**Kick-off: contest underwater vehicle**

We want a small tethered underwater vehicle (ROV) with a camera, driven from the poolside by school and college teams. We are a young firm and need the first ten with teams this season, then 20 a year. Aim for €4,000 of parts and shop work per vehicle, with no more than €2,000 of dedicated tooling in all.

**What it must do**
- Move ahead, sideways and up or down, turn, and also pitch and roll on command.
- Push at least 60 N ahead, 50 N sideways and 80 N upward.
- Work to 15 m in chlorinated pools and fresh water at 5 to 30 °C. The dry space is to be IP68, and pressure parts must bear 30 m.
- Float level, and rise slowly by itself if power fails, with or without a tool.
- Carry a 2 kg steel tool low at the bow. Our tools bolt on with four M6 screws on a 50 mm square.
- Let the pilot look at least 25 degrees up and down.

**What it connects to**

The surface box and tether exist. The box gives isolated 48 V DC, 1,200 W at most, with fuses and a stop switch. The tether is 20 m long, neutral in water and 12 mm across, with two 1.5 mm² power pairs and four data wires. Teams will haul on it: allow 200 N. Nobody swims while the power is on.

**Handling**
- At most 650 long, 600 wide and 400 mm high without the tether, to fit our transport case.
- At most 20 kg in air, for two people to lift.
- It stands on wet tiles without damage.
- A 12.5 mm test probe must not reach a propeller.
- Teams change a propeller with hand tools. The electronics must come out for teaching with every outside lead still connected.

Processes and suppliers are open.

**Design reasoning**

**What the water and the teams ask**

A vehicle that hovers weighs what it displaces, so 20 kg also caps the volume at about 20 litres. At 30 m the pressure is 0.3 MPa. The other cases are 200 N on the tether, a 2 kg tool at the bow, and 40 N from a thruster at full power. Coordinates are x to starboard, y forward, z up from the floor.

**Decisions**

1. **Eight thrusters.** Four level and two upright units would leave pitch or roll without control. I use four upright units at the corners (x ±215, y ±180) and four level ones at 45 degrees. I estimate 27 N from each behind its guards. That gives 4 × 27 = 108 N upward and 4 × 27 × cos 45° = 76 N ahead.

2. **Level thrusters high up, outside the side plates.** They hang under wings of the decks, with their axes at z 172, about 12 mm under the centre of mass. Full thrust then tips the vehicle with 76 × 0.012 = 0.9 N m. Its weight rights it with up to 17.5 × 9.81 × 0.031 = 5.3 N m. Hung 64 mm lower, the jets would clear the hull, but the tipping moment would be 76 × 0.076 = 5.8 N m, more than the weight can right. The price is that the inboard jets meet the hull's belly, which cuts sideways thrust to an estimated 58 N.

3. **One dry hull.** Four speed controllers abreast take 142 mm. A 6 inch tube with a 6.35 wall has a bore of 139.7, so I take 7 inch tube, skimmed to 175 with its 165.1 bore left raw. As a long tube it buckles at E/(4(1−ν²)) × (t/r)³ = 19,200 × (4.95/85)³ = 3.8 MPa. Where the wall is thinnest, 2.65 under the key's pocket, hoop stress at 30 m is 0.3 × 87.5/2.65 = 10 MPa. Each end flange has two radial O-rings squeezed 20%, four lock screws, and a pin that lets it enter one way only.

4. **A frame of 10 mm HDPE.** It is lighter than water and cannot corrode. A side plate in 5 mm aluminium would weigh about 8 N under water and need foam to carry it. Tabs and wings enter slots in the side plates, and M4 screws draw them up into cross dowels. Wide washers spread the load, because HDPE creeps under a bare head.

5. **Hull held on rubber.** Three stainless cradles hang on the decks, and three upper halves close on 3.04 mm spacers. The spacers, not the fitter's wrist, set the liners' squeeze at 0.4 mm. A nylon key fixes place and roll. No steel of the bands touches the aluminium tube.

6. **Flooded motors, no shaft seals.** Water cools the winding and lubricates two PPS sleeves. A 600 KV motor gives 0.0159 N m per ampere, so 14.5 A gives the 0.23 N m that the 64 mm propeller takes at about 5,400 rpm. The motor is rated at 0.23 and peaks at 0.35, so it drives directly, but with nothing in hand at full thrust: the winding's heat there has to be measured. Thrust of 40 N on about 51 mm² of sleeve flange is 0.8 MPa. Half the propellers are left-handed, so the torques of the four upright ones cancel.

7. **12 V made in the hull.** At 12 V from the surface, 41 A in each pair would lose 41 × 0.47 = 19 V, more than there is. Two 60 A converters take the 48 V instead. Each feeds two upright and two level thrusters. The control board must hold it to 41 A, since at 42 A, the limit still in the model, the vehicle would draw about 20 W more than the box gives. It then loses 492 × (1/0.96 − 1) = 20.5 W, which a heat bar leads to the rear flange and the water. A fan spreads the other heat to the tube.

8. **The haul goes to the frame.** A strain line ties the tether's braid to an eye on a 25.4 × 12.7 aluminium bar between the side plates. At its hole, 200 N straight astern bends it to 200 × 300/4 ÷ 656 mm³ = 23 MPa. The bare tether stays slack, so its gland carries no pull.

9. **Lift high, weights low.** Six rigid foam blocks sit beside the hull. Eight steel weights of about 0.32 kg lie on the floor plate, and slots in them give 30 mm of travel. A 2 kg steel tool weighs 1.75 kg in water; taking off six weights gives back 1.67 kg.

10. **Camera tilt.** The moving head is about 30 g at no more than 19 mm from its pivot, or 0.006 N m. A micro servo rated at 0.06 N m turns it 30 degrees each way behind a bought acrylic dome.

11. **Leads that let the tray out.** Eight leads and the tether enter through the rear cap, each core cast in epoxy separately. Loops under the stern give the 440 mm of slack that cap, tray and camera need to leave the tube.

**Making 20 a year on €2,000 of tooling**

- Side plates, decks, shelves, floor: routed HDPE; panel edges drilled.
- Ducts, motor bases, nose cones, bulkhead, camera cradle: printed PETG. Guards: printed ABS. Moulds for these shapes would break the tooling limit. Bearing seats are machined after printing.
- Propellers: printed tough resin, socket toward the platform.
- Tube, flanges, cap, dome ring, fittings: turned 6061, all anodised but the rear flange. Collars: turned stainless.
- Bands, spacers, weights: laser-cut 316; the bands are then rolled and bent.
- Tray: laser-cut and bent 5052. Heat bars and tow bar: sawn 6061 flat bar.
- Floats: sawn foam. Liners: EPDM strip.
- Power and control boards: FR4, etched and soldered.
- Bought: motors, speed controllers, converters, computer, camera, servo, fan, dome, sensors, O-rings and screws.

**Putting it together**

1. Bolt the weights to the floor plate from below; join floor, side plates and decks.
2. Build each thruster on its motor base, pot its lead, close the duct with guards and bolt it on. Fit clips and tow bar.
3. Fit and pot the cap's fittings. Build tray, boards, heat bars and camera head on the rear flange; test on the bench.
4. Fit dome and front flange, slide both ends into the tube, lock them, and test with a vacuum.
5. Bolt on the cradles, lay the hull on its key and close the bands.
6. Fit shelves and foam, tie the strain line, strap up the lead loops and trim in water.

For a propeller, remove the tail guard's four screws and the propeller's two. The two rear level thrusters must first be unscrewed from their wings, with their lead loops let down, since their tails face the hull. For the electronics, untie the strain line, let down the lead loops, slowly open the vent plug, and only then take out the rear lock screws, lever at the flange's slots and draw the tray aft. A hull that leaked at 15 m can come up holding 0.15 MPa, which would drive the stern out with 0.15 × 22,200 mm² = 3,300 N.

**Check against the brief**

| Target | Verdict |
|---|---|
| Six motions on command | Met by the layout: two upright units pitch it with 2 × 27 × 0.18 = 9.7 N m against the 5.3 that rights it, and roll has a longer arm |
| 60 N ahead, 80 N up | To be tested; estimates 76 and 108 N |
| 50 N sideways | To be tested; estimate 58 N |
| 15 m, IP68, 30 m for pressure parts | Tube met: it buckles at 3.8 MPa, against 0.3. Rear cap met: 1.25 × 0.3 × (71/8)² = 30 MPa, which even tripled at its holes stays under the 240 yield of 6061-T6. Dome rated for 50 m; seals and potted fittings to be tested |
| Pool and fresh water, 5 to 30 °C | To be tested; converter bars run an estimated 20 K over the water. If the bare rear flange pits round its stainless screws, it must be anodised too |
| Level, rises by itself | To be tested; about 2 N of lift, 1 to 2 N with the tool. Water at 30 °C lifts about 0.7 N less than at 5 °C, so the trim must be set for the warmest pool |
| 2 kg tool, four M6 on 50 mm | Interface met; trim to be tested |
| View 25 degrees up and down | Met: 30 |
| 1,200 W | Missed as modelled: about 1,220 W at 42 A. The limit must come down to 41 A: with both rails at it and the logic running, the two pairs draw an estimated 12.1 and 12.7 A, or 48 × 24.8 = 1,190 W. That leaves under 1%, so the draw must be measured at the box and the limit set by it |
| 200 N haul | Tow bar 23 MPa, against a yield of 240, with the pull straight astern; other directions and the rest of the load path to be tested |
| 650 × 600 × 400 mm | Met: under 590 × 520 with lead loops, 328 high |
| 20 kg | Estimate 17.5 kg; to be weighed |
| Stands on wet tiles | Missed: it rests on HDPE skids, with the lowest bolt heads 14 mm up, but nothing holds up the lead loops, which sag lower and must be kept from under the skids. Hook-and-loop straps must hold them up to the tow bar. But the loops spread about 190 mm fore and aft, and those of the rear level thrusters hang outside the side plates, so straps short enough to stay off the floor can't take them all. A way for each loop close under the bar, with its 440 mm of slack, has to be worked out first; that the straps then hold in the front level jets, which blow aft under the hull, and keep the leads clear of the rear jets has to be tested |
| 12.5 mm probe | Met by the guards' openings: the widest, from rim to outer ring, is √(5² + 9.5²) = 10.7 mm |
| Propeller by hand tools | Met |
| Electronics out, leads connected | Met, once the strain line is untied and the loops are let down |
| €4,000 and €2,000 | Not costed; printing, routing, stock tube and bought motors serve them, but parts, shop work and tooling have to be priced before release |
| Ten this season, then 20 a year | No mould to wait for; delivery times to be confirmed |

Trade-offs I accept: the jets on the hull's belly also lift the vehicle by an estimated 15 N in a full run, which the upright thrusters hold down. Full thrust ahead and upward together exceeds the current limit. A taut tether pitches the vehicle by an estimated 5 to 8 degrees, since it pulls 40 mm under the level thrusters. A burnt winding means changing the motor base with its potted lead and cap fitting. Sleeve wear is untested, and that I don't accept: 0.8 MPa at about 1.8 m/s has to be run under water before release.

The model below has neither the straps, nor the loops laid to suit them, nor the 41 A limit, and I hold back its release until all three are there, the sleeves have passed their run under water and the costs are known.

design.py (build123d, millimetres) builds the pieces and their assembly, and ends with product, the parts list, where each made piece names the folder of its shop programs. Part 1 of 3:

FILE: design.py
"""Tethered ROV with eight thrusters. x is starboard, y forward, z up; the skids stand on z = 0."""
from math import asin, atan, copysign, cos, degrees, hypot, pi, radians, sin, tan

from build123d import *


SIDES = (-1, 1)  # port, starboard
CORNERS = [(side, end) for end in (1, -1) for side in SIDES]  # front port, front starboard, rear port, rear starboard
CLEAR = {2: 2.4, 2.2: 2.5, 2.5: 2.9, 3: 3.4, 4: 4.5, 5: 5.5, 6: 6.6}  # clearance holes
WASHER = {3: (9, 3.2, 0.8), 4: (12, 4.3, 1), 5: (15, 5.3, 1.2), 6: (18, 6.4, 1.6)}  # ISO 7093: HDPE creeps under a bare head
TAPPING_D, TAPPING_PILOT = 2.2, 1.8  # thread-forming screws in the printed pieces
AXIS_Z = 232  # the hull's axis and the middle of the decks

# Frame, all of one HDPE sheet
SHEET_T = 10
FRAME_HALF = 150  # centre line to a side plate's inner face
PLATE_L, PLATE_H, PLATE_R = 424, 310, 24
SKID_L, SKID_RISE = 384, 60
WING_Y, WING_L, WING_OUT = 18, 230, 226  # each deck reaches through its side plate as a wing
WASH_WINDOW = (WING_Y, 170, 170, 84)  # y, z, length, height: the level thrusters blow through it
LOW_WINDOWS = [(end * 70, 76, 110, 56) for end in (-1, 1)]
WINDOW_R = 14
SLOT_PLAY = 0.3
RELIEF_D = 8  # in the corners beside a tab
LEAD_HOLE_D, LEAD_HOLE_Z = 20, 96  # for the front upright thrusters' leads
CLIP_Y, CLIP_Z, CLIP_D, CLIP_W, CLIP_T, CLIP_SCREW, CLIP_END = -168, 96, 15, 12, 1.4, 15.5, 21.5  # a P-clip holds the three leads that run inside each plate
DECK_IN, DECK_AFT, DECK_FORE = 95, -192, 182
DECK_BOLTS = (-151, 172)
SHELF_IN = 96
TOP_SHELF_Z, TOP_SHELF_Y, TOP_SHELF_BOLTS = 257, (-158, 94), (-115, 62)  # under the floats
LOW_SHELF_Z, LOW_SHELF_Y, LOW_SHELF_BOLTS = 155, (-208, -100), (-192, -116)
TOP_SHELF_TAB, LOW_SHELF_TAB = (-65, 60, 3), (-154, 36, SHEET_T)  # y, length, reach: the top one is short, to go in beside the hull
FLOOR_Y, FLOOR_Z, FLOOR_L, FLOOR_TAB, FLOOR_BOLTS = 70, 25, 240, 80, (-90, 90)
FLOOR_WINDOW, FLOOR_WINDOW_Y = (70, 100), -30
TOOL_Y, TOOL_HOLES = 80, 50  # four M6 bolts hold a tool at the floor's bow
DOWEL_D, DOWEL_SEAT, DOWEL_IN, EDGE_HOLE_DEPTH = 8, 7.9, 16, 26  # M4 cross dowels, pressed flush into the panels with their slots down
WEIGHT_W, WEIGHT_L, WEIGHT_T, WEIGHT_X, WEIGHT_Y, WEIGHT_STACK = 68, 100, 6.35, 88, 70, 4  # they leave 2 N of lift, and the centre of mass 31 under that of buoyancy
WEIGHT_PITCH, TRIM_TRAVEL = 48, 30  # the weights slide fore and aft to level the vehicle; under a 2 kg tool six come off, and the other two go one hole aft
WEIGHT_BOLT_L = 50  # threaded up to the head and put in from below: the nuts clamp a stack of any height, and nothing stands under the skids
TOW_Y, TOW_Z, TOW_W, TOW_T, TOW_SCREWS, TOW_DEPTH = -185, 132, 25.4, 12.7, (-7, 7), 14  # a bar close under the hull's stern leads the tether's pull into the side plates
EYE_BORE, EYE_WIRE, EYE_COLLAR, EYE_SHANK = 20, 8, 6, 35

# Floats: width, length, height, the middle's x and y, and the screws' y from that middle
LONG_FLOAT = (52, 136, 66, 117, -100, (-40, 40))
FRONT_FLOAT = (50, 126, 53, 121, 31, (-45, 48))
STERN_FLOAT = (48, 110, 30, 126, -157, (-18, 22))
FLOAT_SCREW_D, FLOAT_SCREW_L, FLOAT_PILOT = 4.2, 32, 3  # from below
TIE_Y, TIE_W, STRAP_Y, STRAP_W, TIE_T = 24, 4.8, 6, 12, 1.3

# Hull
HULL_D, HULL_BORE, HULL_AFT, HULL_FORE = 175, 165.1, -200, 166
MOUTH_D, MOUTH_L, SEAT_D, SEAT_L, LEAD_IN, RUN_OUT = 169.6, 10.5, 168, 33, 2.2, 4  # the seat lies 1.45 deep in the raw bore; the O-rings pass the lock holes in the wider mouth
LIP_T, STEP_L, SPIGOT_L, SPIGOT_LEAD, SPIGOT_PLAY = 12, 10, 31, 1.5, 0.2
SPIGOT_R, STEP_R = (SEAT_D - SPIGOT_PLAY) / 2, (MOUTH_D - SPIGOT_PLAY) / 2
FLANGE_BORE, FLANGE_BACK_BORE, FLANGE_BORE_L, FLANGE_CONE = 132, 140, 24, 4
BORE_RING, BORE_CORD, GROOVE_D, GROOVE_W, GROOVES = 162, 3.5, 162.4, 4.7, (17, 24.5)
FACE_RING, FACE_CORD, FACE_GROOVE_W, FACE_GROOVE_DEPTH = 140, 2.5, 3.3, 2
LOCK_ANGLES, LOCK_IN, LOCK_HEAD, LOCK_SINK, LOCK_DEPTH = (30, 150, 195, 345), 5.5, 6.72, 0.1, 9.5  # unevenly spaced, and all clear of the bands
KEEL_ANGLE, PIN_D, PIN_L, PIN_OUT, PIN_DEPTH, PIN_PLAY, NOTCH_L = 270, 3, 8, 2.5, 6.5, 0.3, 6  # a pin in each flange enters a notch in the tube's underside
PRY_ANGLES, PRY_W, PRY_DEPTH, PRY_CUTTER_D = (45, 225), 2.5, 5, 25  # slots under the lip, to lever a flange off its O-rings
KEY_D, KEY_L, KEY_HEAD_D, KEY_HEAD_H, KEY_SAG = 6, 10, 10, 3.9, 0.14  # a nylon screw in the middle cradle fixes the hull's place and roll; no metal of the bands touches the hull
KEY_POCKET_D, KEY_POCKET_DEPTH = KEY_HEAD_D + 0.6, 2.3  # its head enters the tube's wall by 1.4, and stays 0.9 off the pocket's floor
RIM_R, RIM_SCREWS, RIM_DEPTH = 81.5, 8, 9.5
CAP_T, CAP_PILOT, CAP_PLAY, EDGE = 8, 2, 0.2, 0.5
DOME_D, DOME_WALL, DOME_SKIRT, DOME_FLANGE_D, DOME_FLANGE_T = 140, 4, 26, 152, 5
DOME_RING_D, DOME_RING_BORE, DOME_RING_T, DOME_RECESS_R = 172, 142, 8, DOME_FLANGE_D / 2 + 0.3
BAND_PITCH, BAND_MID, BAND_W, BAND_T, BAND_BEND_R, BAND_FLAT = 157, -17, 30, 1.9, 2, 8
CLAMP_X, CRADLE_X, EAR_OVER, EAR_R = 105, 130, 10, 3  # the cradles hang on the decks by their outer screws; the inner ones draw the upper halves down
SPACER_T = 3.04  # the upper ears stop on spacers, which set the liners' squeeze; the screws then take 2 N m
LINER_T, LINER_SQUEEZE, LINER_W, LINER_PITCH = 3, 0.4, 5, 23  # two narrow strips of 40 Shore A in each half grip the hull at 310 N an ear; under its washer an ear bears 680
BAND_YS = [BAND_MID + k * BAND_PITCH for k in (-1, 0, 1)]
BAND_R = HULL_D / 2 + LINER_T - LINER_SQUEEZE
BAND_REACH = BAND_R + BAND_T + BAND_BEND_R
EAR_TOP = SHEET_T / 2 + BAND_T
UPPER_EARS, CRADLE_EARS = (EAR_TOP + SPACER_T, (CLAMP_X,)), (-EAR_TOP, (CLAMP_X, CRADLE_X))  # height over the hull's axis with the arc upward, and holes
CAP_Y, DOME_Y = HULL_AFT - LIP_T - CAP_T, HULL_FORE + LIP_T

# Fittings in the rear cap: thread, hexagon, its height, body, length outside, bore for the cores, potting cup, cup depth, O-ring cord
PENETRATOR = (10, 15.875, 7, 14, 24, 6.2, 10.5, 21, 1.5)
GLAND = (16, 31.75, 12, 30, 36, 10, 18, 32, 2)
FITTING_PITCH, SHANK_L, THREAD_L, PLUG_L = 1.5, 20, 13, 20
RING_SQUEEZE, RING_ROOM = 0.2, 1.27  # a fitting's O-ring seat, in cords
PORT_R, GLAND_AT, SENSOR_AT, VENT_AT = 52, (0, -16), (-12, 19), (12, 19)
*PORTS, SPARE_AT = [(PORT_R * cos(radians(130 + 40 * k)), PORT_R * sin(radians(130 + 40 * k))) for k in range(9)]  # from port of the top round to the top, which is kept for a tool
LEAD_D, TETHER_D, BRAID_D = 6.8, 12, 16  # a thruster's lead has three cores of 1.5 mm2 in a polyurethane jacket
CORE_D, DATA_D, CORE_BEND_R = 2.4, 1, 7.25  # a 1.5 mm2 core and a wire of the tether's data pairs, over their insulation
LEAD_JACKET_IN, TETHER_JACKET_IN = 10, 14  # each jacket ends so far down its cup; from there to the shank's end its cores are cast in one by one
# Cores in a fitting: diameter, angle, and distance from the axis in the jacket, in the cup and in the shank
LEAD_CORES = [(CORE_D, angle, 1.5, 2.6, 1.6) for angle in (210, 90, 330)]
POWER_CORES = [(CORE_D, angle, 2.9, 5, 3.4) for angle in (45, 135, 315, 225)]
DATA_CORES = [(DATA_D, angle, 0.8, 2.2, 1) for angle in (0, 90, 180, 270)]

# Thruster, along its own z, the foot toward +x
DUCT_D, DUCT_BORE, DUCT_MOUTH, DUCT_L, FLARE_L = 80, 66, 70, 40, 8
FOOT_X, FOOT_W, FOOT_HOLES, INSERT_L = 55, 28, 19, 6
GUARD_H, GUARD_RIM_T, GUARD_BAR, GUARD_BAR_DEPTH, GUARD_RINGS, GUARD_HUB_R, GUARD_RIBS = 16, 2.5, 2, 4, (29, 20), 10, 16
GUARD_SCREW_R, GUARD_PILOT_DEPTH = 37.5, 13
HUB_D, BASE_T, ARM_W, PAD_W, PAD_T, PAD_PLAY = 32, 12, 3.5, 8, 5, 0.3
POST_D, POST_TOP, STATOR_SEAT_D = 9, 15, 10.6  # the bearing tube
SHAFT_D, SHAFT_END, SHAFT_FLAT, SHAFT_FLAT_L, END_PLAY = 4, -27, 0.5, 3.5, 0.1
SLEEVE_D, SLEEVE_L, SLEEVE_FLANGE_D, SLEEVE_FLANGE_T = 5.5, 6, 9.5, 0.75
SLEEVE_SEAT = SLEEVE_D + 0.03  # reamed, with room for epoxy
STATOR_D, STACK_L, STACK_Z, COIL_L, TEETH = 22, 16, 4, 21, 9  # stator, magnets and blades have their middle at one z
ROTOR_D, ROTOR_WALL, ROTOR_Z, ROTOR_END_T, AIR_GAP, MAGNETS = 28, 1, (-6, 21.5), 5, 0.3, 12
COLLAR_D, COLLAR_L, COLLAR_BORE, COLLAR_EDGE = 11, 5.5, SHAFT_D + 0.03, 0.3
PROP_D, PROP_PITCH, PROP_SKIRT, PROP_TIP, PROP_PLAY, PROP_SCREW_R, PROP_WEB = 64, 50, -7, 30, 0.3, 7, 3.5
BLADE_SECTIONS = ((11, 19, 3.6), (19, 24, 3), (26, 29, 2.4), (33, 32, 2))  # radius, chord, thickness
NOSE_L, NOSE_SCREW_R, NOSE_WEB, NOSE_POCKET = 11, 11, 4, (13, 8)
FLUSH_D, FLUSH_R, FLUSH_ANGLES = 4, 8, (30, 150, 210, 330)  # through rotor and hub: the air leaves, and water is drawn over bush and winding
NOSE_INLET_D, NOSE_VENT = 3, (3, 2)  # the collar's pocket floods and vents likewise
POT_COVER, POT_WALL, POT_END, POT_JACKET_IN = 1.6, 1.6, 25, 8  # the lead's end is potted in a trough of the motor base, with epoxy all round its jacket
POT_W, LEAD_Z, LEAD_END = LEAD_D + 2 * POT_COVER, (LEAD_D - DUCT_L) / 2 + POT_COVER, POT_END - POT_JACKET_IN
WELL_R, WELL_L, WELL_W, WELL_PITCH = 8.5, 15, 6, 4.5  # its cores rise apart through a well in the hub, where they are soldered to the winding's tails
NOTCH_ANGLES, NOTCH_GRIP = (90, 180, 270), 0.3  # the lead is pressed into whichever notch of the duct faces its way, and the guard shuts it in
UPRIGHT_Y, UPRIGHT_Z = 180, 276
# The level thrusters hang close under the wings, 12 under the centre of mass, so that they hardly tip the vehicle. Their inboard jets meet the hull's belly:
# that leaves 58 N of sway for 76 of surge, and gives 15 N of lift, which the upright thrusters take up at under 1 A each.
LEVEL_X, LEVEL_Y, LEVEL_ANGLE = 208, 82, 45  # the starboard pair mirrors the port pair
ARM_SPOTS = PolarLocations(GUARD_SCREW_R, 4, start_angle=45).local_locations
FOOT_SPOTS = [(a * FOOT_HOLES / 2, b * FOOT_HOLES / 2) for a, b in CORNERS]
COLLAR_TOP = -DUCT_L / 2 - SLEEVE_FLANGE_T - END_PLAY

# Tray and electronics: x and y as in the vehicle, z from the hull's axis
TRAY_W, TRAY_T, TRAY_BEND_R, TAB_W, TAB_H, TAB_R, TRAY_NOTCH, NOTCH_R = 152, 3.04, 4, 18, 33, 6.5, 10, 2.5
TRAY_AFT, TRAY_FORE = HULL_AFT + SPIGOT_L, 123
TRAY_SCREW_R, TRAY_SCREW_ANGLE, TRAY_SCREW_DEPTH = 75, 20, 13
TRAY_SCREWS = [(side * TRAY_SCREW_R * cos(radians(TRAY_SCREW_ANGLE)), TRAY_SCREW_R * sin(radians(TRAY_SCREW_ANGLE))) for side in SIDES]
GROMMET_X, GROMMET_Y, GROMMET_HOLE, GROMMET_BORE, GROMMET_D, GROMMET_LIP = 42, -11, 20, 15, 25, 2  # for the wires from the underside
ESC_XS, ESC_Y, ESC_BASE, ESC_BODY, ESC_HOLES = (-54, -18, 18, 54), -124, (34, 44, 2), (18, 44, 11), 27
BAR_W, BAR_T, BAR_L, BAR_Z, BAR_FOOT, BAR_SCREW, BAR_REBATE = 63.5, 12.7, 82, 61.5, 8, (26, 8), (19, 9, 3.5)  # heat bars on the rear flange; a rebate's x, depth and corner
BAR_SCREWS = [(a * BAR_SCREW[0], b * (BAR_Z + BAR_SCREW[1])) for a, b in CORNERS]
CONVERTER_Y, CONVERTER_BODY, CONVERTER_BASE, CONVERTER_HOLES = 46, (60, 48, 20), (60, 68, 2), (24, 58)  # y along its heat bar
LOGIC_Y, LOGIC_BODY, LOGIC_BASE, LOGIC_HOLES = 53, (40, 54, 18), (40, 76, 3), 65
CLINCH_D, CLINCH_H, CLINCH_HOLE, CLINCH_SHANK = 7.9, 2, 5.4, 0.9  # M4 self-clinching nuts for the logic converter
BOARD_T, BOARD_R, STANDOFF_D, STANDOFF_L = 1.6, 3, 4.2, 8
BOARD_Z = STANDOFF_L - TRAY_T
POWER_Y, POWER_SIZE, POWER_HOLES = -51, (136, 60), [(-63, 24), (-63, -4), (63, 14), (63, -13)]
POWER_OUT_Y, POWER_IN_XS, POWER_IN_Y, POWER_AUX, POWER_SENSE = -23, (-10, 10), 23, (-50, 23), (-35, 23)
CONTROL_Y, CONTROL_SIZE, CONTROL_HOLES = 25, (130, 50), [(a * 61, b * 21) for a, b in CORNERS]
SIGNAL_XS, SIGNAL_Y = [side * x for side, xs in ((-1, (45, 35, 25, 15)), (1, (15, 25, 35, 45))) for x in xs], -20
CONTROL_PLUGS = {"supply": (-50, 20), "computer": (-34, 20), "servo": (-18, 20), "upper rail": (-3, 20), "lower rail": (12, 20), "leak": (46, 20), "depth": (0, SIGNAL_Y)}
MICRO_FIT_PITCH, PH_PITCH = 3, 2  # sockets: Molex Micro-Fit 3.0 for 12 V, JST PH for servo and sensors, JST XH for the other signals
COMPUTER_AT, COMPUTER_SIZE, COMPUTER_HOLES = (-14, 81), (85, 56), [(a * 29 - 10, b * 24.5) for a, b in CORNERS]

# Camera head
BULKHEAD_D, BULKHEAD_T = 162, 6
WINDOWS_Z, WINDOWS_H, WINDOW_W, SIDE_WINDOW_X, SIDE_WINDOW_W = 20, 36, 40, 48, 16  # above the tray: for wires, and for the air on its way back
FAN_Z, FAN_W, FAN_T, FAN_HOLES, FAN_BORE, FAN_HUB, FAN_STRUT, FAN_SINK = -36, 50, 15, 40, 47.2, 25, 2.2, 2
FAN_SCREWS = [(a * FAN_HOLES / 2, FAN_Z + b * FAN_HOLES / 2) for a, b in CORNERS]
TILT_Y, TILT = DOME_Y + DOME_SKIRT, 30
FORK_T, FORK_H, FORK_OVER, PIVOT_FORK_X = 5, 22, 13, 25
CRADLE_HALF, CRADLE_T, CRADLE_H, CRADLE_BACK, CHEEK_T = 23.5, 3, 34, 19, 5
CAMERA_W, CAMERA_HOLES, CAMERA_BACK, LENS_D, LENS_OUT = 32, 28, 10, 14, 14
SERVO_L, SERVO_W, SERVO_AXIS, SERVO_UP, SERVO_DOWN = 22.8, 12.2, 6.1, 6.8, 15.9
SERVO_EARS, SERVO_EAR_T, SERVO_HOLES, SERVO_BOSS_D, SERVO_BOSS_H = 32.3, 2.5, (-19.2, 8.6), 11.6, 4
SPLINE_D, SPLINE_H, EAR_SCREW_D = 4.8, 3, 2
HORN_D, HORN_L, HORN_W, HORN_T, HORN_FLOOR, HORN_PLAY = 7, 13, 4.5, 2.5, 1, 0.2
SERVO_X = -CRADLE_HALF + HORN_T - HORN_FLOOR - SPLINE_H - SERVO_BOSS_H - SERVO_UP  # the underside of its ears
PIVOT_L, PIVOT_HOLE = 12, 4.1
PROBE_AT, PROBE, DESICCANT_AT, DESICCANT = (0, -71), (24, 14, 3), (0, 53), (50, 22, 8)

UP, DOWN = (Align.CENTER, Align.CENTER, Align.MIN), (Align.CENTER, Align.CENTER, Align.MAX)
X, Y, Z = Vector(1, 0, 0), Vector(0, 1, 0), Vector(0, 0, 1)


def at(origin, z, x=None):
    """A place whose own z points along z."""
    return Plane(origin, x_dir=x, z_dir=z).location


def spot(place, x=0, y=0, z=0):
    return (place * Pos(x, y, z)).position


def way(place, direction):
    return spot(place, *direction) - place.position


def section(points):
    """A half section through (radius, z) points, to be revolved about z."""
    with BuildSketch(Plane.XZ) as half:
        Polygon(*points, align=None)
    return half.sketch


def bore(place, d, depth, point=False):
    """A blind hole down from a place, flat or with a drill's point, as a solid to subtract."""
    tip = depth + 0.3 * d * point
    return place * Solid.revolve(section([(0, 1), (0, -tip), (d / 2, -depth), (d / 2, 1)]).face(), 360, Axis.Z)


# Places
UPRIGHTS = [at((side * (FRAME_HALF + SHEET_T + FOOT_X), end * UPRIGHT_Y, UPRIGHT_Z), Z, -side * X) for side, end in CORNERS]
LEVELS = [at((side * LEVEL_X, WING_Y + end * LEVEL_Y, AXIS_Z - SHEET_T / 2 - FOOT_X), Y.rotate(Axis.Z, -side * end * LEVEL_ANGLE), Z) for side, end in CORNERS]
THRUSTERS = UPRIGHTS + LEVELS
MOTORS = [at(place.position, Z, -Y) for place in UPRIGHTS] + LEVELS  # turned so that their leads leave forward, or downward
HANDS = [side * end for side, end in CORNERS] * 2  # diagonal pairs turn the same way
HULL_ENDS = [at((0, HULL_AFT, AXIS_Z), -Y, X), at((0, HULL_FORE, AXIS_Z), Y, -X)]
CAP, DOME = (end * Pos(0, 0, LIP_T) for end in HULL_ENDS)
FLOOR = Pos(0, FLOOR_Y, FLOOR_Z)
TOW_BAR = Pos(0, TOW_Y, TOW_Z)
EYE = at((0, TOW_Y - TOW_W / 2, TOW_Z), -Y, Z)
TRAY = Pos(0, 0, AXIS_Z)
TRAY_FACES = [TRAY, TRAY * Pos(0, 0, -TRAY_T) * Rot(0, 180, 0)]
BULKHEAD = at((0, TRAY_FORE, AXIS_Z), Y, -X)
FAN = BULKHEAD * Pos(0, FAN_Z, -FAN_T) * Rot(0, 0, -90)
CRADLE = at((0, TILT_Y, AXIS_Z), Y, -X)
SERVO = at((SERVO_X, TILT_Y, AXIS_Z), X, Y)
FLIP = Rot(180, 0, 0)
PANEL_BOLTS = [(y, z) for ys, z in (([FLOOR_Y + y for y in FLOOR_BOLTS], FLOOR_Z), (DECK_BOLTS, AXIS_Z), (LOW_SHELF_BOLTS, LOW_SHELF_Z), (TOP_SHELF_BOLTS, TOP_SHELF_Z)) for y in ys]
TOW_BOLTS = [(TOW_Y + y, TOW_Z) for y in TOW_SCREWS]
WEIGHT_ROWS = [WEIGHT_Y + (0.5 - k) * WEIGHT_PITCH for k in range(4)]


def either_side(z):
    """The places of a level panel: the port one is the starboard one turned over."""
    return [Pos(0, 0, z) * Rot(0, 180, 0), Pos(0, 0, z)]


def radial(angle, r, z):
    return Rot(0, 0, angle) * Pos(r, 0, z) * Rot(0, 90, 0)


# Frame
def make_side_plate():
    """Drawn flat: its x is the vehicle's y, its y the vehicle's z."""
    with BuildPart() as plate:
        with BuildSketch() as outline:
            half = [(SKID_L / 2, 0), (PLATE_L / 2, SKID_RISE), (PLATE_L / 2, PLATE_H)]
            Polygon(*half, *[(-y, z) for y, z in reversed(half)], align=None)
            fillet(outline.vertices().group_by(Axis.Y)[-1], PLATE_R)
            fillet(outline.vertices().filter_by_position(Axis.Y, 0, SKID_RISE), WINDOW_R)
            for y, z, length, height in (WASH_WINDOW, *LOW_WINDOWS):
                with Locations((y, z)):
                    RectangleRounded(length, height, WINDOW_R, mode=Mode.SUBTRACT)
            for z, y, length, *_ in ((AXIS_Z, WING_Y, WING_L), (FLOOR_Z, FLOOR_Y, FLOOR_TAB), (TOP_SHELF_Z, *TOP_SHELF_TAB), (LOW_SHELF_Z, *LOW_SHELF_TAB)):  # for the wing and the tabs
                with Locations((y, z)):
                    SlotCenterToCenter(length, SHEET_T + SLOT_PLAY, mode=Mode.SUBTRACT)
        extrude(amount=SHEET_T)
        with Locations(*PANEL_BOLTS, *TOW_BOLTS):
            Hole(CLEAR[4] / 2)
        with Locations((CLIP_Y, CLIP_Z + CLIP_SCREW)):
            Hole(CLEAR[5] / 2)
        with Locations(*[(end * UPRIGHT_Y + a, UPRIGHT_Z + b) for end in (-1, 1) for a, b in FOOT_SPOTS]):
            Hole(CLEAR[3] / 2)
        with Locations((UPRIGHT_Y, LEAD_HOLE_Z)):
            Hole(LEAD_HOLE_D / 2)
    return plate.part


def dowel_seats(ys, sides=(1,)):
    """Each cross dowel's hole, and its bolt's hole in from the edge."""
    across = [bore(Pos(side * (FRAME_HALF - DOWEL_IN), y, SHEET_T), DOWEL_SEAT, 2 * SHEET_T) for side in sides for y in ys]
    return across + [bore(at((side * FRAME_HALF, y, 0), side * X), CLEAR[4], EDGE_HOLE_DEPTH, True) for side in sides for y in ys]


def make_deck():
    aft, fore = WING_Y - WING_L / 2, WING_Y + WING_L / 2
    with BuildPart() as deck:
        with BuildSketch() as outline:
            Polygon((DECK_IN, DECK_AFT), (FRAME_HALF, DECK_AFT), (FRAME_HALF, aft), (WING_OUT, aft),
                    (WING_OUT, fore), (FRAME_HALF, fore), (FRAME_HALF, DECK_FORE), (DECK_IN, DECK_FORE), align=None)
            columns = outline.vertices().group_by(Axis.X)
            fillet(columns[0] + columns[-1], 4)
            with Locations((FRAME_HALF, aft - RELIEF_D / 2), (FRAME_HALF, fore + RELIEF_D / 2)):
                Circle(RELIEF_D / 2, mode=Mode.SUBTRACT)
        extrude(amount=SHEET_T / 2, both=True)
        with Locations(*[(x, y) for x in (CLAMP_X, CRADLE_X) for y in BAND_YS]):
            Hole(CLEAR[5] / 2)
        with Locations(*[Pos(LEVEL_X, WING_Y + end * LEVEL_Y) * Rot(0, 0, -end * LEVEL_ANGLE) for end in (-1, 1)]), Locations(*FOOT_SPOTS):
            Hole(CLEAR[3] / 2)
        add(dowel_seats(DECK_BOLTS), mode=Mode.SUBTRACT)
    return deck.part


def float_screws(*floats):
    return [(x, y + along) for _, _, _, x, y, screws in floats for along in screws]


def shelf(span, bolts, tab, floats, notch=None):
    tab_y, tab_l, reach = tab
    with BuildPart() as board:
        with BuildSketch() as outline:
            with Locations((SHELF_IN, span[0])):
                Rectangle(FRAME_HALF - SHELF_IN, span[1] - span[0], align=Align.MIN)
            fillet(outline.vertices().group_by(Axis.X)[0], 4)
            with Locations((FRAME_HALF, tab_y)):
                Rectangle(2 * reach, tab_l)
                with GridLocations(0, tab_l + RELIEF_D, 1, 2):
                    Circle(RELIEF_D / 2, mode=Mode.SUBTRACT)
            if notch:  # the ties pass between shelf and side plate
                with Locations((FRAME_HALF, sum(notch) / 2)):
                    RectangleRounded(2 * (FRAME_HALF - FRONT_FLOAT[3]) - FRONT_FLOAT[0], notch[1] - notch[0], 3.5, mode=Mode.SUBTRACT)
        extrude(amount=SHEET_T / 2, both=True)
        with Locations(*float_screws(*floats)):
            Hole(CLEAR[4] / 2)
        add(dowel_seats(bolts), mode=Mode.SUBTRACT)
    return board.part


def make_top_shelf():
    return shelf(TOP_SHELF_Y, TOP_SHELF_BOLTS, TOP_SHELF_TAB, (LONG_FLOAT, FRONT_FLOAT), (STRAP_Y - STRAP_W, TIE_Y + STRAP_W))


def make_low_shelf():
    return shelf(LOW_SHELF_Y, LOW_SHELF_BOLTS, LOW_SHELF_TAB, (STERN_FLOAT,))


def make_floor_plate():
    with BuildPart() as floor:
        with BuildSketch():
            Rectangle(2 * FRAME_HALF, FLOOR_L)
            Rectangle(2 * (FRAME_HALF + SHEET_T), FLOOR_TAB)
            with GridLocations(2 * FRAME_HALF, FLOOR_TAB + RELIEF_D, 2, 2):
                Circle(RELIEF_D / 2, mode=Mode.SUBTRACT)
            with Locations((0, FLOOR_WINDOW_Y)):
                RectangleRounded(*FLOOR_WINDOW, WINDOW_R, mode=Mode.SUBTRACT)
        extrude(amount=SHEET_T / 2, both=True)
        with Locations(*[(side * WEIGHT_X, y) for side in SIDES for y in WEIGHT_ROWS]):
            Hole(CLEAR[6] / 2)
        with Locations((0, TOOL_Y)), GridLocations(TOOL_HOLES, TOOL_HOLES, 2, 2):
            Hole(CLEAR[6] / 2)
        add(dowel_seats(FLOOR_BOLTS, SIDES), mode=Mode.SUBTRACT)
    return floor.part


def tow_bar_ends():
    return [at((side * FRAME_HALF, y, 0), side * X) for side in SIDES for y in TOW_SCREWS]


def make_tow_bar():
    with BuildPart() as bar:
        Box(2 * FRAME_HALF, TOW_W, TOW_T)
        with Locations(Plane.XZ):
            Hole(CLEAR[6] / 2)
        add([bore(place, 4, TOW_DEPTH, True) for place in tow_bar_ends()], mode=Mode.SUBTRACT)
    return bar.part


def make_trim_weight():
    with BuildPart() as weight:
        with BuildSketch():
            RectangleRounded(WEIGHT_W, WEIGHT_L, 8)
            with GridLocations(0, WEIGHT_PITCH, 1, 2):
                SlotCenterToCenter(TRIM_TRAVEL, 7, rotation=90, mode=Mode.SUBTRACT)
        extrude(amount=WEIGHT_T)
    return weight.part


def foam_block(width, length, height, x, y, screws):
    with BuildPart() as block:
        Box(width, length, height, align=UP)
        add([bore(Pos(0, along) * FLIP, FLOAT_PILOT, FLOAT_SCREW_L - SHEET_T + 2, True) for along in screws], mode=Mode.SUBTRACT)
    return block.part


def make_long_float():
    return foam_block(*LONG_FLOAT)


def make_front_float():
    return foam_block(*FRONT_FLOAT)


def make_stern_float():
    return foam_block(*STERN_FLOAT)


def band_end(ear_z):
    """The angle over the level at which a band's arc ends, and the x at which its ear begins."""
    angle = asin((ear_z + BAND_T + BAND_BEND_R) / hypot(BAND_REACH, BAND_FLAT)) + atan(BAND_FLAT / BAND_REACH)
    return degrees(angle), BAND_REACH * cos(angle) + BAND_FLAT * sin(angle)


def band(ear_z, holes):
    """About the hull's axis, which is its y, with the arc upward."""
    (angle, root), tip = band_end(ear_z), holes[-1] + EAR_OVER
    out, down = Vector(1, 0).rotate(Axis.Z, angle), Vector(0, -1).rotate(Axis.Z, angle)
    with BuildPart() as strip:
        with BuildSketch(Plane.XZ):
            with BuildLine():
                for skin in (0, BAND_T):  # inner face, outer face
                    r, ear = BAND_R + skin, ear_z + skin
                    RadiusArc((0, r), out * r, r)
                    Line(out * r, out * r + down * BAND_FLAT)
                    RadiusArc(out * r + down * BAND_FLAT, (root, ear), -(BAND_REACH - r))
                    Line((root, ear), (tip, ear))
                Line((tip, ear_z), (tip, ear_z + BAND_T))
                mirror(about=Plane.YZ)
            make_face()
        extrude(amount=BAND_W / 2, both=True)
        fillet(strip.edges().filter_by(Axis.Z).filter_by(lambda edge: abs(edge.center().X) > tip - 1), EAR_R)
        with Locations(*[(side * x, 0) for side in SIDES for x in holes]):
            Hole(CLEAR[5] / 2)
    return strip.part


def make_band_half():
    return band(*UPPER_EARS)


def make_hull_cradle():
    """The lower half of a band; turned over, its ears lie on top of the decks."""
    with BuildPart() as cradle:
        add(band(*CRADLE_EARS))
        Hole(CLEAR[KEY_D] / 2)  # for the hull's key
    return cradle.part


def make_band_spacer():
    """Fills the gap under an upper ear, over the ear's whole flat."""
    with BuildPart() as spacer:
        with BuildSketch():
            RectangleRounded(2 * EAR_OVER, BAND_W, EAR_R)
        extrude(amount=SPACER_T)
        Hole(CLEAR[5] / 2)
    return spacer.part


def make_band_liner():
    angle, _ = band_end(UPPER_EARS[0])
    with BuildPart() as liner:
        with BuildSketch(Plane.XY.rotated((0, -angle, 0))):
            with Locations((BAND_R - LINER_T / 2, 0)):
                Rectangle(LINER_T, LINER_W)
        revolve(axis=Axis((0, 0, 0), -Y), revolution_arc=180 - 2 * angle)
    return liner.part


# Hull
def make_hull_tube():
    """Along z from its aft end."""
    length = HULL_FORE - HULL_AFT
    end = [(HULL_D / 2, EDGE), (HULL_D / 2 - EDGE, 0), (MOUTH_D / 2 + EDGE, 0), (MOUTH_D / 2, EDGE), (MOUTH_D / 2, MOUTH_L),
           (SEAT_D / 2, MOUTH_L + LEAD_IN), (SEAT_D / 2, SEAT_L), (HULL_BORE / 2, SEAT_L + RUN_OUT)]
    with BuildPart() as tube:
        revolve(section(end + [(r, length - z) for r, z in reversed(end)]), Axis.Z)
        with Locations(*[radial(angle, HULL_D / 2, z) for angle in LOCK_ANGLES for z in (LOCK_IN, length - LOCK_IN)]):
            CounterSinkHole(CLEAR[3] / 2, LOCK_HEAD / 2 + LOCK_SINK, 6, 90)
        with BuildSketch(*[radial(KEEL_ANGLE, HULL_D / 2, z) for z in (0, length)]):  # the flange pins' notches
            SlotCenterToCenter(2 * NOTCH_L, PIN_D + PIN_PLAY)
        extrude(amount=(SEAT_D - HULL_D) / 2, mode=Mode.SUBTRACT)
        add(bore(radial(KEEL_ANGLE, HULL_D / 2, BAND_MID - HULL_AFT), KEY_POCKET_D, KEY_POCKET_DEPTH), mode=Mode.SUBTRACT)
    return tube.part


def rim_spots():
    return PolarLocations(RIM_R, RIM_SCREWS, start_angle=180 / RIM_SCREWS).local_locations


def make_flange():
    """The tube's end meets it at z = 0; the cap or the dome lies on its top."""
    with BuildPart() as flange:
        revolve(section([(FLANGE_BORE / 2 + EDGE, LIP_T), (FLANGE_BORE / 2, LIP_T - EDGE), (FLANGE_BORE / 2, LIP_T - FLANGE_BORE_L),
                         (FLANGE_BACK_BORE / 2, LIP_T - FLANGE_BORE_L - FLANGE_CONE), (FLANGE_BACK_BORE / 2, -SPIGOT_L), (SPIGOT_R - EDGE, -SPIGOT_L),
                         (SPIGOT_R, SPIGOT_LEAD - SPIGOT_L), (SPIGOT_R, -STEP_L), (STEP_R, 1 - STEP_L), (STEP_R, 0), (HULL_D / 2 - EDGE, 0), (HULL_D / 2, EDGE),
                         (HULL_D / 2, LIP_T - EDGE), (HULL_D / 2 - EDGE, LIP_T)]), Axis.Z)
        with BuildSketch(Plane.XZ):
            with Locations(*[(GROOVE_D / 2, -z) for z in GROOVES]):
                Rectangle(BORE_CORD, GROOVE_W, align=(Align.MIN, Align.CENTER))
            with Locations(((FACE_RING + FACE_CORD) / 2, LIP_T)):
                Rectangle(FACE_GROOVE_W, 2 * FACE_GROOVE_DEPTH)
        revolve(axis=Axis.Z, mode=Mode.SUBTRACT)
        add([bore(Pos(0, 0, LIP_T) * place, 3, RIM_DEPTH, True) for place in rim_spots()], mode=Mode.SUBTRACT)
        add([bore(radial(angle, STEP_R, -LOCK_IN), 3, LOCK_DEPTH, True) for angle in LOCK_ANGLES], mode=Mode.SUBTRACT)
        add(bore(radial(KEEL_ANGLE, STEP_R, -LOCK_IN), PIN_D, PIN_DEPTH, True), mode=Mode.SUBTRACT)
        add([bore(Pos(x, y, -SPIGOT_L) * FLIP, 4, TRAY_SCREW_DEPTH, True) for x, y in TRAY_SCREWS + BAR_SCREWS], mode=Mode.SUBTRACT)
        with Locations(*[Rot(0, 0, angle) * Pos((HULL_D + PRY_CUTTER_D) / 2 - PRY_DEPTH, 0, -EDGE) for angle in PRY_ANGLES]):
            Cylinder(PRY_CUTTER_D / 2, PRY_W, align=UP, mode=Mode.SUBTRACT)
    return flange.part


def cap_holes():
    """Place, hole, and the O-ring's seat (diameter, depth) of each fitting."""
    fittings = [(place, PENETRATOR) for place in (*PORTS, SENSOR_AT, VENT_AT, SPARE_AT)] + [(GLAND_AT, GLAND)]
    return [(place, kind[0] + 0.2, round(kind[0] + 2 * RING_ROOM * kind[-1], 1), kind[-1] * (1 - RING_SQUEEZE)) for place, kind in fittings]


def make_rear_cap():
    pilot = (FLANGE_BORE - CAP_PLAY) / 2
    with BuildPart() as cap:
        revolve(section([(0, -CAP_PILOT), (pilot - EDGE, -CAP_PILOT), (pilot, EDGE - CAP_PILOT), (pilot, 0), (HULL_D / 2 - EDGE, 0),
                         (HULL_D / 2, EDGE), (HULL_D / 2, CAP_T - 1), (HULL_D / 2 - 1, CAP_T), (0, CAP_T)]), Axis.Z)
        with Locations(*rim_spots()):
            Hole(CLEAR[3] / 2)
        for (x, y), hole, seat, depth in cap_holes():
            with Locations((x, y, CAP_T)):
                CounterBoreHole(hole / 2, seat / 2, depth)
    return cap.part


def make_dome_ring():
    with BuildPart() as ring:
        revolve(section([(DOME_RECESS_R + EDGE, 0), (DOME_RING_D / 2, 0), (DOME_RING_D / 2, DOME_RING_T - 1), (DOME_RING_D / 2 - 1, DOME_RING_T),
                         (DOME_RING_BORE / 2, DOME_RING_T), (DOME_RING_BORE / 2, DOME_FLANGE_T), (DOME_RECESS_R, DOME_FLANGE_T), (DOME_RECESS_R, EDGE)]), Axis.Z)
        with Locations(*rim_spots()):
            Hole(CLEAR[3] / 2)
    return ring.part


def fitting(thread, hexagon, hexagon_h, body, length, cable, cup, cup_depth, cord):
    """A bulkhead fitting: its hexagon bears on the cap at z = 0, and the cable is potted in its cup and shank."""
    with BuildPart() as part:
        with BuildSketch():
            RegularPolygon(hexagon / 2, 6, major_radius=False)
        extrude(amount=hexagon_h)
        revolve(section([(0, -SHANK_L), (thread / 2 - 1, -SHANK_L), (thread / 2, 1 - SHANK_L), (thread / 2, 1), (body / 2, 1),
                         (body / 2, length - 1), (body / 2 - 1, length), (0, length)]), Axis.Z)
        if cable:
            with Locations((0, 0, length)):
                CounterBoreHole(cable / 2, cup / 2, cup_depth)
    return part.part


def make_penetrator():
    return fitting(*PENETRATOR)


def make_tether_gland():
    return fitting(*GLAND)


def core(d, corners):
    """The room that one core takes in its potting, as a solid to subtract."""
    with BuildPart() as wire:
        with BuildLine():
            FilletPolyline(*corners, radius=CORE_BEND_R)
        with BuildSketch(Plane(corners[0], z_dir=corners[1] - corners[0])):
            Circle(d / 2)
        sweep()
    return wire.part


def core_way(kind, jacket_in, angle, in_jacket, in_cup, in_shank):
    """A core's corners in a fitting: out of the jacket's end, apart from the others in the cup, and on through the shank."""
    end, floor = kind[4] - jacket_in, kind[4] - kind[7]
    corners = ((in_jacket, end), (in_jacket, end - 2), (in_cup, (end - 2 + floor) / 2), (in_shank, floor), (in_shank, -SHANK_L))
    return [Vector(r, 0, z).rotate(Axis.Z, angle) for r, z in corners]


def potting(kind, jacket, jacket_in, cores):
    """Epoxy that fills a fitting's cup and shank, caps the jacket's end and closes round each core; the cup's floor bears the pressure on it."""
    length, shank_bore, cup, cup_depth = kind[4:8]
    with BuildPart() as epoxy:
        revolve(section([(0, -SHANK_L), (shank_bore / 2, -SHANK_L), (shank_bore / 2, length - cup_depth), (cup / 2, length - cup_depth), (cup / 2, length), (0, length)]), Axis.Z)
        add(bore(Pos(0, 0, length), jacket, jacket_in), mode=Mode.SUBTRACT)
        # In the cup each core is bared for 3 mm and its strands are soldered solid, so that no water wicks along them; it is drawn at its full size there
        add([core(d, core_way(kind, jacket_in, *place)) for d, *place in cores], mode=Mode.SUBTRACT)
    return epoxy.part


def make_lead_potting():
    return potting(PENETRATOR, LEAD_D, LEAD_JACKET_IN, LEAD_CORES)


def make_tether_potting():
    return potting(GLAND, TETHER_D, TETHER_JACKET_IN, POWER_CORES + DATA_CORES)


# Thruster
def make_duct():
    half, mouth, throat = DUCT_L / 2, DUCT_MOUTH / 2, DUCT_BORE / 2
    with BuildPart() as duct:
        with BuildSketch(Plane.YZ.offset(throat)):
            RectangleRounded(FOOT_W, FOOT_W, (FOOT_W - FOOT_HOLES) / 2)
        extrude(amount=FOOT_X - throat)
        with BuildSketch(Plane.XZ):
            with BuildLine():
                Polyline((mouth, half), (DUCT_D / 2 - 0.4, half), (DUCT_D / 2, half - 0.4), (DUCT_D / 2, 0))
                Line((throat, 0), (throat, half - FLARE_L))
                TangentArc((throat, half - FLARE_L), (mouth, half), tangent=(0, 1))
                mirror(about=Plane.XZ)
            make_face()
        revolve(axis=Axis.Z)
        revolve(section([(0, half), (0, -half), (throat, -half), (throat, half)]), Axis.Z, mode=Mode.SUBTRACT)
        with Locations((0, 0, -half)), Locations(*ARM_SPOTS):  # seats of the motor base's arms
            Box(2 * PAD_W, PAD_W + PAD_PLAY, PAD_T, align=UP, mode=Mode.SUBTRACT)
        with BuildSketch(*[Plane.YZ.rotated((0, 0, angle)) for angle in NOTCH_ANGLES]):  # the lead's notches
            with Locations((0, -half)):
                SlotCenterToCenter(2 * (half + LEAD_Z + NOTCH_GRIP / 2), LEAD_D - NOTCH_GRIP, rotation=90)
        extrude(amount=DUCT_D / 2, mode=Mode.SUBTRACT)
        add([bore(turn * Pos(0, 0, half) * place, TAPPING_PILOT, GUARD_PILOT_DEPTH + 2) for turn in (Pos(), FLIP) for place in ARM_SPOTS], mode=Mode.SUBTRACT)
        add([bore(at((FOOT_X, a, b), X), 4, INSERT_L + 2) for a, b in FOOT_SPOTS], mode=Mode.SUBTRACT)
    return duct.part


def make_guard():
    """A basket of rings and ribs on the duct's end at z = 0; no opening passes a 12.5 mm probe."""
    outer, inner = GUARD_RINGS
    under = GUARD_H - GUARD_BAR_DEPTH
    with BuildPart() as rib:
        with BuildSketch(Plane.XZ):
            Polygon((DUCT_D / 2 - 0.3, 1), (DUCT_D / 2 - 0.3, GUARD_RIM_T + 1), (outer + 0.5, GUARD_H), (inner, GUARD_H), (inner, under),
                    (outer - 1, under), (DUCT_D / 2 - 3.5, GUARD_RIM_T), (DUCT_D / 2 - 3.5, 1), align=None)
        extrude(amount=GUARD_BAR / 2, both=True)
    with BuildPart() as guard:
        with BuildSketch():
            Circle(DUCT_D / 2)
            Circle(DUCT_MOUTH / 2, mode=Mode.SUBTRACT)
            with Locations(*ARM_SPOTS):
                Circle(CLEAR[TAPPING_D] / 2, mode=Mode.SUBTRACT)
        extrude(amount=GUARD_RIM_T)
        with BuildSketch(Plane.XY.offset(under)):
            for r in GUARD_RINGS:
                Circle(r + GUARD_BAR / 2)
                Circle(r - GUARD_BAR / 2, mode=Mode.SUBTRACT)
            Circle(GUARD_HUB_R)
            with PolarLocations(inner / 2, GUARD_RIBS // 2, start_angle=360 / GUARD_RIBS):
                Rectangle(inner, GUARD_BAR)
        extrude(amount=GUARD_BAR_DEPTH)
        with PolarLocations(0, GUARD_RIBS, start_angle=180 / GUARD_RIBS):
            add(rib.part)
    return guard.part


def lead_way():
    """The trough for the lead's end and the well up to the winding, as a solid."""
    with BuildPart() as channel:
        with BuildSketch(Plane.XY.offset(-DUCT_L / 2)):
            with Locations((-WELL_R, 0)):
                Rectangle(POT_END - WELL_R, POT_W, align=(Align.MAX, Align.CENTER))
        extrude(amount=POT_W)
        with BuildSketch(Plane.XY.offset(-DUCT_L / 2)):
            with Locations((-WELL_R, 0)):
                SlotOverall(WELL_L, WELL_W, rotation=90)
        extrude(amount=BASE_T)
    return channel.part


def winding_ways():
    """Each core's corners in the motor base: out of the jacket's end, and up the well to its coil."""
    ways = []
    for across, (_, angle, in_jacket, *_) in zip((-WELL_PITCH, 0, WELL_PITCH), LEAD_CORES):
        start = Vector(-LEAD_END - 0.5, in_jacket * cos(radians(angle)), LEAD_Z - in_jacket * sin(radians(angle)))
        ways.append([start, Vector(-WELL_R, across, start.Z), Vector(-WELL_R, across, STACK_Z - COIL_L / 2)])
    return ways


def make_motor_potting():
    """Fills the lead's way, caps the jacket's end and closes round each core."""
    with BuildPart() as epoxy:
        add(lead_way())
        add(bore(at((-POT_END, 0, LEAD_Z), -X), LEAD_D, POT_JACKET_IN), mode=Mode.SUBTRACT)
        add([core(CORE_D, corners) for corners in winding_ways()], mode=Mode.SUBTRACT)
    return epoxy.part


def make_motor_base():
    """Hub, four arms, the lead's trough and the bearing tube, where they lie in the duct."""
    low = -DUCT_L / 2
    with BuildPart() as arm:
        with BuildSketch(Plane.XZ):
            Polygon((HUB_D / 2 - 2, low), (DUCT_MOUTH / 2, low), (DUCT_MOUTH / 2, low + PAD_T), (DUCT_BORE / 2 - 1, low + PAD_T), (HUB_D / 2 - 2, low + BASE_T), align=None)
        extrude(amount=ARM_W / 2, both=True)
        with BuildSketch(Plane.XY.offset(low)):
            Circle(DUCT_D / 2)
            Circle(DUCT_BORE / 2 + 1, mode=Mode.SUBTRACT)
            Rectangle(DUCT_D, PAD_W, align=(Align.MIN, Align.CENTER), mode=Mode.INTERSECT)
        extrude(amount=PAD_T)
    with BuildPart() as base:
        revolve(section([(0, low), (HUB_D / 2, low), (HUB_D / 2, low + BASE_T), (STATOR_SEAT_D / 2, low + BASE_T), (STATOR_SEAT_D / 2, STACK_Z - STACK_L / 2),
                         (POST_D / 2, STACK_Z - STACK_L / 2), (POST_D / 2, POST_TOP - 0.3), (POST_D / 2 - 0.3, POST_TOP), (0, POST_TOP)]), Axis.Z)
        with PolarLocations(0, 4, start_angle=45):
            add(arm.part)
        with BuildSketch(Plane.YZ) as trough:
            with Locations((0, low)):
                Rectangle(POT_W + 2 * POT_WALL, BASE_T, align=(Align.CENTER, Align.MIN))
            fillet(trough.vertices().group_by(Axis.Y)[-1], POT_WALL)
        extrude(amount=-POT_END)
        Hole(SLEEVE_SEAT / 2)
        with Locations(*ARM_SPOTS):
            Hole(CLEAR[TAPPING_D] / 2)
        with Locations(*[(0, side * NOSE_SCREW_R) for side in SIDES]):
            Hole(TAPPING_PILOT / 2)
        add(lead_way(), mode=Mode.SUBTRACT)
    return base.part


def make_nose_cone():
    """Stands on the motor base at z = 0 and covers the collar."""
    with BuildPart() as cone:
        with BuildSketch(Plane.XZ):
            Ellipse(HUB_D / 2, NOSE_L)
            Rectangle(HUB_D, HUB_D, align=Align.MIN, mode=Mode.INTERSECT)
        revolve(axis=Axis.Z)
        Cylinder(NOSE_POCKET[0] / 2, NOSE_POCKET[1], align=UP, mode=Mode.SUBTRACT)
        with Locations(*[(0, side * NOSE_SCREW_R, NOSE_L) for side in SIDES]):
            CounterBoreHole(CLEAR[TAPPING_D] / 2, 2.4, NOSE_L - NOSE_WEB)
        Hole(NOSE_INLET_D / 2)
        Box(HUB_D, *NOSE_VENT, align=(Align.MIN, Align.CENTER, Align.MIN), mode=Mode.SUBTRACT)
    return cone.part


def flush_spots():
    return [Rot(0, 0, angle) * Pos(FLUSH_R, 0) for angle in FLUSH_ANGLES]

def make_right_propeller():
    """Three blades of constant pitch on a hub that slips over the rotor and ends as the tail cone."""
    with BuildPart() as blade:
        for r, chord, thickness in BLADE_SECTIONS:
            with BuildSketch(Plane.YZ.offset(r)), Locations((0, STACK_Z)):
                Ellipse(chord / 2, thickness / 2, rotation=degrees(atan(PROP_PITCH / (2 * pi * r))))
        loft()
        Cylinder(PROP_D / 2, DUCT_L, rotation=(0, 0, 180), mode=Mode.INTERSECT)
    with BuildPart() as propeller:
        with BuildSketch(Plane.XZ):
            with Locations((0, ROTOR_Z[1])):
                Ellipse(HUB_D / 2, PROP_TIP - ROTOR_Z[1])
                Rectangle(HUB_D, HUB_D, align=Align.MIN, mode=Mode.INTERSECT)
                Rectangle(HUB_D / 2, ROTOR_Z[1] - PROP_SKIRT, align=(Align.MIN, Align.MAX))
        revolve(axis=Axis.Z)
        with PolarLocations(0, 3, start_angle=60):
            add(blade.part)
        socket = (ROTOR_D + PROP_PLAY) / 2
        revolve(section([(0, PROP_SKIRT), (socket + EDGE, PROP_SKIRT), (socket, PROP_SKIRT + EDGE), (socket, ROTOR_Z[1]), (0, ROTOR_Z[1])]), Axis.Z, mode=Mode.SUBTRACT)
        with Locations(*[(0, side * PROP_SCREW_R, PROP_TIP) for side in SIDES]):
            CounterBoreHole(CLEAR[3] / 2, 3.1, PROP_TIP - ROTOR_Z[1] - PROP_WEB)
        add([bore(Pos(0, 0, PROP_TIP) * place, FLUSH_D, PROP_TIP) for place in flush_spots()], mode=Mode.SUBTRACT)
    return propeller.part


def make_left_propeller():
    with BuildPart() as propeller:
        add(mirror(make_right_propeller(), Plane.XZ, mode=Mode.PRIVATE))
    return propeller.part


def make_collar():
    with BuildPart() as collar:
        Cylinder(COLLAR_D / 2, COLLAR_L, align=DOWN)
        chamfer(collar.edges().filter_by(GeomType.CIRCLE), COLLAR_EDGE)
        Hole(COLLAR_BORE / 2)
        add(bore(radial(0, COLLAR_D / 2, -COLLAR_L / 2), 3, COLLAR_D / 2), mode=Mode.SUBTRACT)
    return collar.part


def make_stator():
    with BuildPart() as stator:
        with BuildSketch():
            Circle(STATOR_D / 2)
            with PolarLocations(STATOR_D / 2, TEETH):
                Rectangle(3, 1.4, mode=Mode.SUBTRACT)
            Circle(POST_D / 2 + 0.03, mode=Mode.SUBTRACT)
        extrude(amount=STACK_L / 2, both=True)
        with PolarLocations(STATOR_D / 2 - 3, TEETH, start_angle=180 / TEETH):  # the coils' ends
            Box(4, 4, COIL_L)
    return stator.part


def make_rotor():
    low, top = ROTOR_Z
    with BuildPart() as rotor:
        with BuildSketch(Plane.XY.offset(STACK_Z)):  # magnets
            Circle(ROTOR_D / 2 - ROTOR_WALL / 2)
            Circle(STATOR_D / 2 + AIR_GAP, mode=Mode.SUBTRACT)
            with PolarLocations(ROTOR_D / 2, MAGNETS):
                Rectangle(8, 1.4, mode=Mode.SUBTRACT)
        extrude(amount=STACK_L / 2, both=True)
        inside, under, boss = ROTOR_D / 2 - ROTOR_WALL, top - ROTOR_END_T, POST_TOP + SLEEVE_FLANGE_T + END_PLAY
        revolve(section([(0, SHAFT_END), (SHAFT_D / 2 - 0.3, SHAFT_END), (SHAFT_D / 2 - 0.01, SHAFT_END + 0.3), (SHAFT_D / 2 - 0.01, boss), (POST_D / 2, boss), (POST_D / 2, under),
                         (inside, under), (inside, low), (ROTOR_D / 2, low), (ROTOR_D / 2, top - EDGE), (ROTOR_D / 2 - EDGE, top), (0, top)]), Axis.Z)
        with Locations((SHAFT_D - SHAFT_FLAT, 0, COLLAR_TOP - COLLAR_L / 2)):  # the set screw's flat, between two shoulders
            Box(SHAFT_D, SHAFT_D, SHAFT_FLAT_L, mode=Mode.SUBTRACT)
        add([bore(Pos(0, 0, top) * place, FLUSH_D, ROTOR_END_T) for place in flush_spots()], mode=Mode.SUBTRACT)
        add([bore(Pos(0, side * PROP_SCREW_R, top), 3, ROTOR_END_T) for side in SIDES], mode=Mode.SUBTRACT)
    return rotor.part


def make_sleeve():
    with BuildPart() as sleeve:
        Cylinder(SLEEVE_FLANGE_D / 2, SLEEVE_FLANGE_T, align=UP)
        Cylinder(SLEEVE_D / 2, SLEEVE_L - SLEEVE_FLANGE_T, align=DOWN)
        chamfer(sleeve.edges().sort_by(Axis.Z)[0], 0.3)
        Hole(SHAFT_D / 2 + 0.02)
    return sleeve.part


# Tray and electronics
POWER_BOARDS = [face * Pos(0, POWER_Y, BOARD_Z) for face in TRAY_FACES]
CONTROL_BOARD = TRAY * Pos(0, CONTROL_Y, BOARD_Z)
COMPUTER = TRAY * Pos(*COMPUTER_AT, BOARD_Z)
ESCS = [face * Pos(x, ESC_Y) for face in TRAY_FACES for x in ESC_XS]
HEAT_BARS = [TRAY * turn * Pos(0, TRAY_AFT, BAR_Z) for turn in (Pos(), Rot(0, 180, 0))]
CONVERTERS = [bar * Pos(0, CONVERTER_Y) * Rot(0, 180, 0) for bar in HEAT_BARS]
LOGIC = TRAY_FACES[1] * Pos(0, LOGIC_Y)
GROMMETS = [TRAY * Pos(side * GROMMET_X, GROMMET_Y) for side in SIDES]
BOARD_SCREWS = [board * Pos(x, y, BOARD_T) for board, holes in (*zip(POWER_BOARDS, [POWER_HOLES] * 2), (CONTROL_BOARD, CONTROL_HOLES)) for x, y in holes]
COMPUTER_SCREWS = [COMPUTER * Pos(x, y, BOARD_T) for x, y in COMPUTER_HOLES]
ESC_SCREWS = [esc * Pos(side * ESC_HOLES / 2, 0, ESC_BASE[2]) for esc in ESCS[:4] for side in SIDES]
CONVERTER_SCREWS = [unit * Pos(a * CONVERTER_HOLES[0] / 2, b * CONVERTER_HOLES[1] / 2, CONVERTER_BASE[2]) for unit in CONVERTERS for a, b in CORNERS]
LOGIC_SCREWS = [LOGIC * Pos(0, end * LOGIC_HOLES / 2, LOGIC_BASE[2]) for end in (-1, 1)]


def plan_view(places):
    return [(place.position.X, place.position.Y) for place in places]


def make_tray():
    """Its top is z = 0; a tab stands up at each corner."""
    with BuildPart() as tray:
        with BuildSketch(Plane.YZ):
            with Locations((TRAY_AFT, -TRAY_T)):
                RectangleRounded(TRAY_FORE - TRAY_AFT, 3 * TAB_H, TRAY_BEND_R + TRAY_T, align=Align.MIN)
            offset(amount=-TRAY_T, mode=Mode.SUBTRACT)
        extrude(amount=TRAY_W / 2, both=True)
        split(bisect_by=Plane.XY.offset(TAB_H), keep=Keep.BOTTOM)
        with BuildSketch(Plane.XY.offset(-TRAY_T)):
            with Locations((0, TRAY_AFT), (0, TRAY_FORE)):
                RectangleRounded(TRAY_W - 2 * TAB_W, 2 * TRAY_NOTCH, NOTCH_R)
            with Locations(*plan_view(GROMMETS)):
                Circle(GROMMET_HOLE / 2)
        extrude(amount=2 * TAB_H, mode=Mode.SUBTRACT)
        fillet(tray.edges().filter_by(Axis.Y).group_by(Axis.Z)[-1], TAB_R)
        for screws, d in ((BOARD_SCREWS + COMPUTER_SCREWS, STANDOFF_D), (ESC_SCREWS, CLEAR[3]), (LOGIC_SCREWS, CLINCH_HOLE)):
            with Locations(*plan_view(screws)):
                Hole(d / 2)
        with Locations(Plane.XZ), Locations(*TRAY_SCREWS):
            Hole(CLEAR[4] / 2)
    return tray.part


def make_heat_bar():
    """Its end y = 0 butts on the rear flange, and a converter lies on its face z = 0, both with thermal paste."""
    rebate_x, rebate_depth, corner = BAR_REBATE
    with BuildPart() as bar:
        Box(BAR_W, BAR_L, BAR_T, align=(Align.CENTER, Align.MIN, Align.MIN))
        with BuildSketch(Plane.XY.offset(BAR_T)):  # the screws' heads and the key lie in these rebates
            with Locations((0, BAR_FOOT + BAR_L / 2 + corner)), GridLocations(2 * rebate_x + BAR_W, 0, 2, 1):
                RectangleRounded(BAR_W, BAR_L + 2 * corner, corner)
        extrude(amount=-rebate_depth, mode=Mode.SUBTRACT)
        add([bore(at((side * BAR_SCREW[0], 0, BAR_SCREW[1]), -Y), CLEAR[4], BAR_FOOT) for side in SIDES], mode=Mode.SUBTRACT)
        with Locations((0, CONVERTER_Y)), GridLocations(*CONVERTER_HOLES, 2, 2):
            Hole(2)
    return bar.part


def circuit_board(size, holes, d=3.2):
    with BuildPart() as board:
        with BuildSketch():
            RectangleRounded(*size, BOARD_R)
            with Locations(*holes):
                Circle(d / 2, mode=Mode.SUBTRACT)
        extrude(amount=BOARD_T)
    return board.part


def make_power_board():
    return circuit_board(POWER_SIZE, POWER_HOLES)


def make_control_board():
    return circuit_board(CONTROL_SIZE, CONTROL_HOLES)


def make_computer():
    with BuildPart() as computer:
        add(circuit_board(COMPUTER_SIZE, COMPUTER_HOLES, 2.7))
        for x, y, size in ((33, -18, (21, 16, 13.5)), (35, 1, (17, 14, 15.5)), (35, 19, (17, 14, 15.5)), (-10, 24.5, (50, 5, 8.5)), (-13, 2, (15, 15, 7))):
            with Locations((x, y, BOARD_T)):  # network socket, two USB sockets, header, processor's heat sink
                Box(*size, align=UP)
    return computer.part


def make_speed_controller():
    with BuildPart() as esc:
        Box(*ESC_BASE, align=UP)
        Box(*ESC_BODY, align=UP)
        fillet(esc.edges().filter_by(Axis.Y).group_by(Axis.Z)[-1], 2)
        with GridLocations(ESC_HOLES, 0, 2, 1):
            Hole(CLEAR[3] / 2)
    return esc.part


def potted_unit(base, body, holes):
    with BuildPart() as converter:
        Box(*base, align=UP)
        Box(*body, align=UP)
        with Locations(*holes):
            Hole(CLEAR[4] / 2)
    return converter.part


def make_converter():
    return potted_unit(CONVERTER_BASE, CONVERTER_BODY, [(a * CONVERTER_HOLES[0] / 2, b * CONVERTER_HOLES[1] / 2) for a, b in CORNERS])


def make_logic_converter():
    return potted_unit(LOGIC_BASE, LOGIC_BODY, [(0, end * LOGIC_HOLES / 2) for end in (-1, 1)])
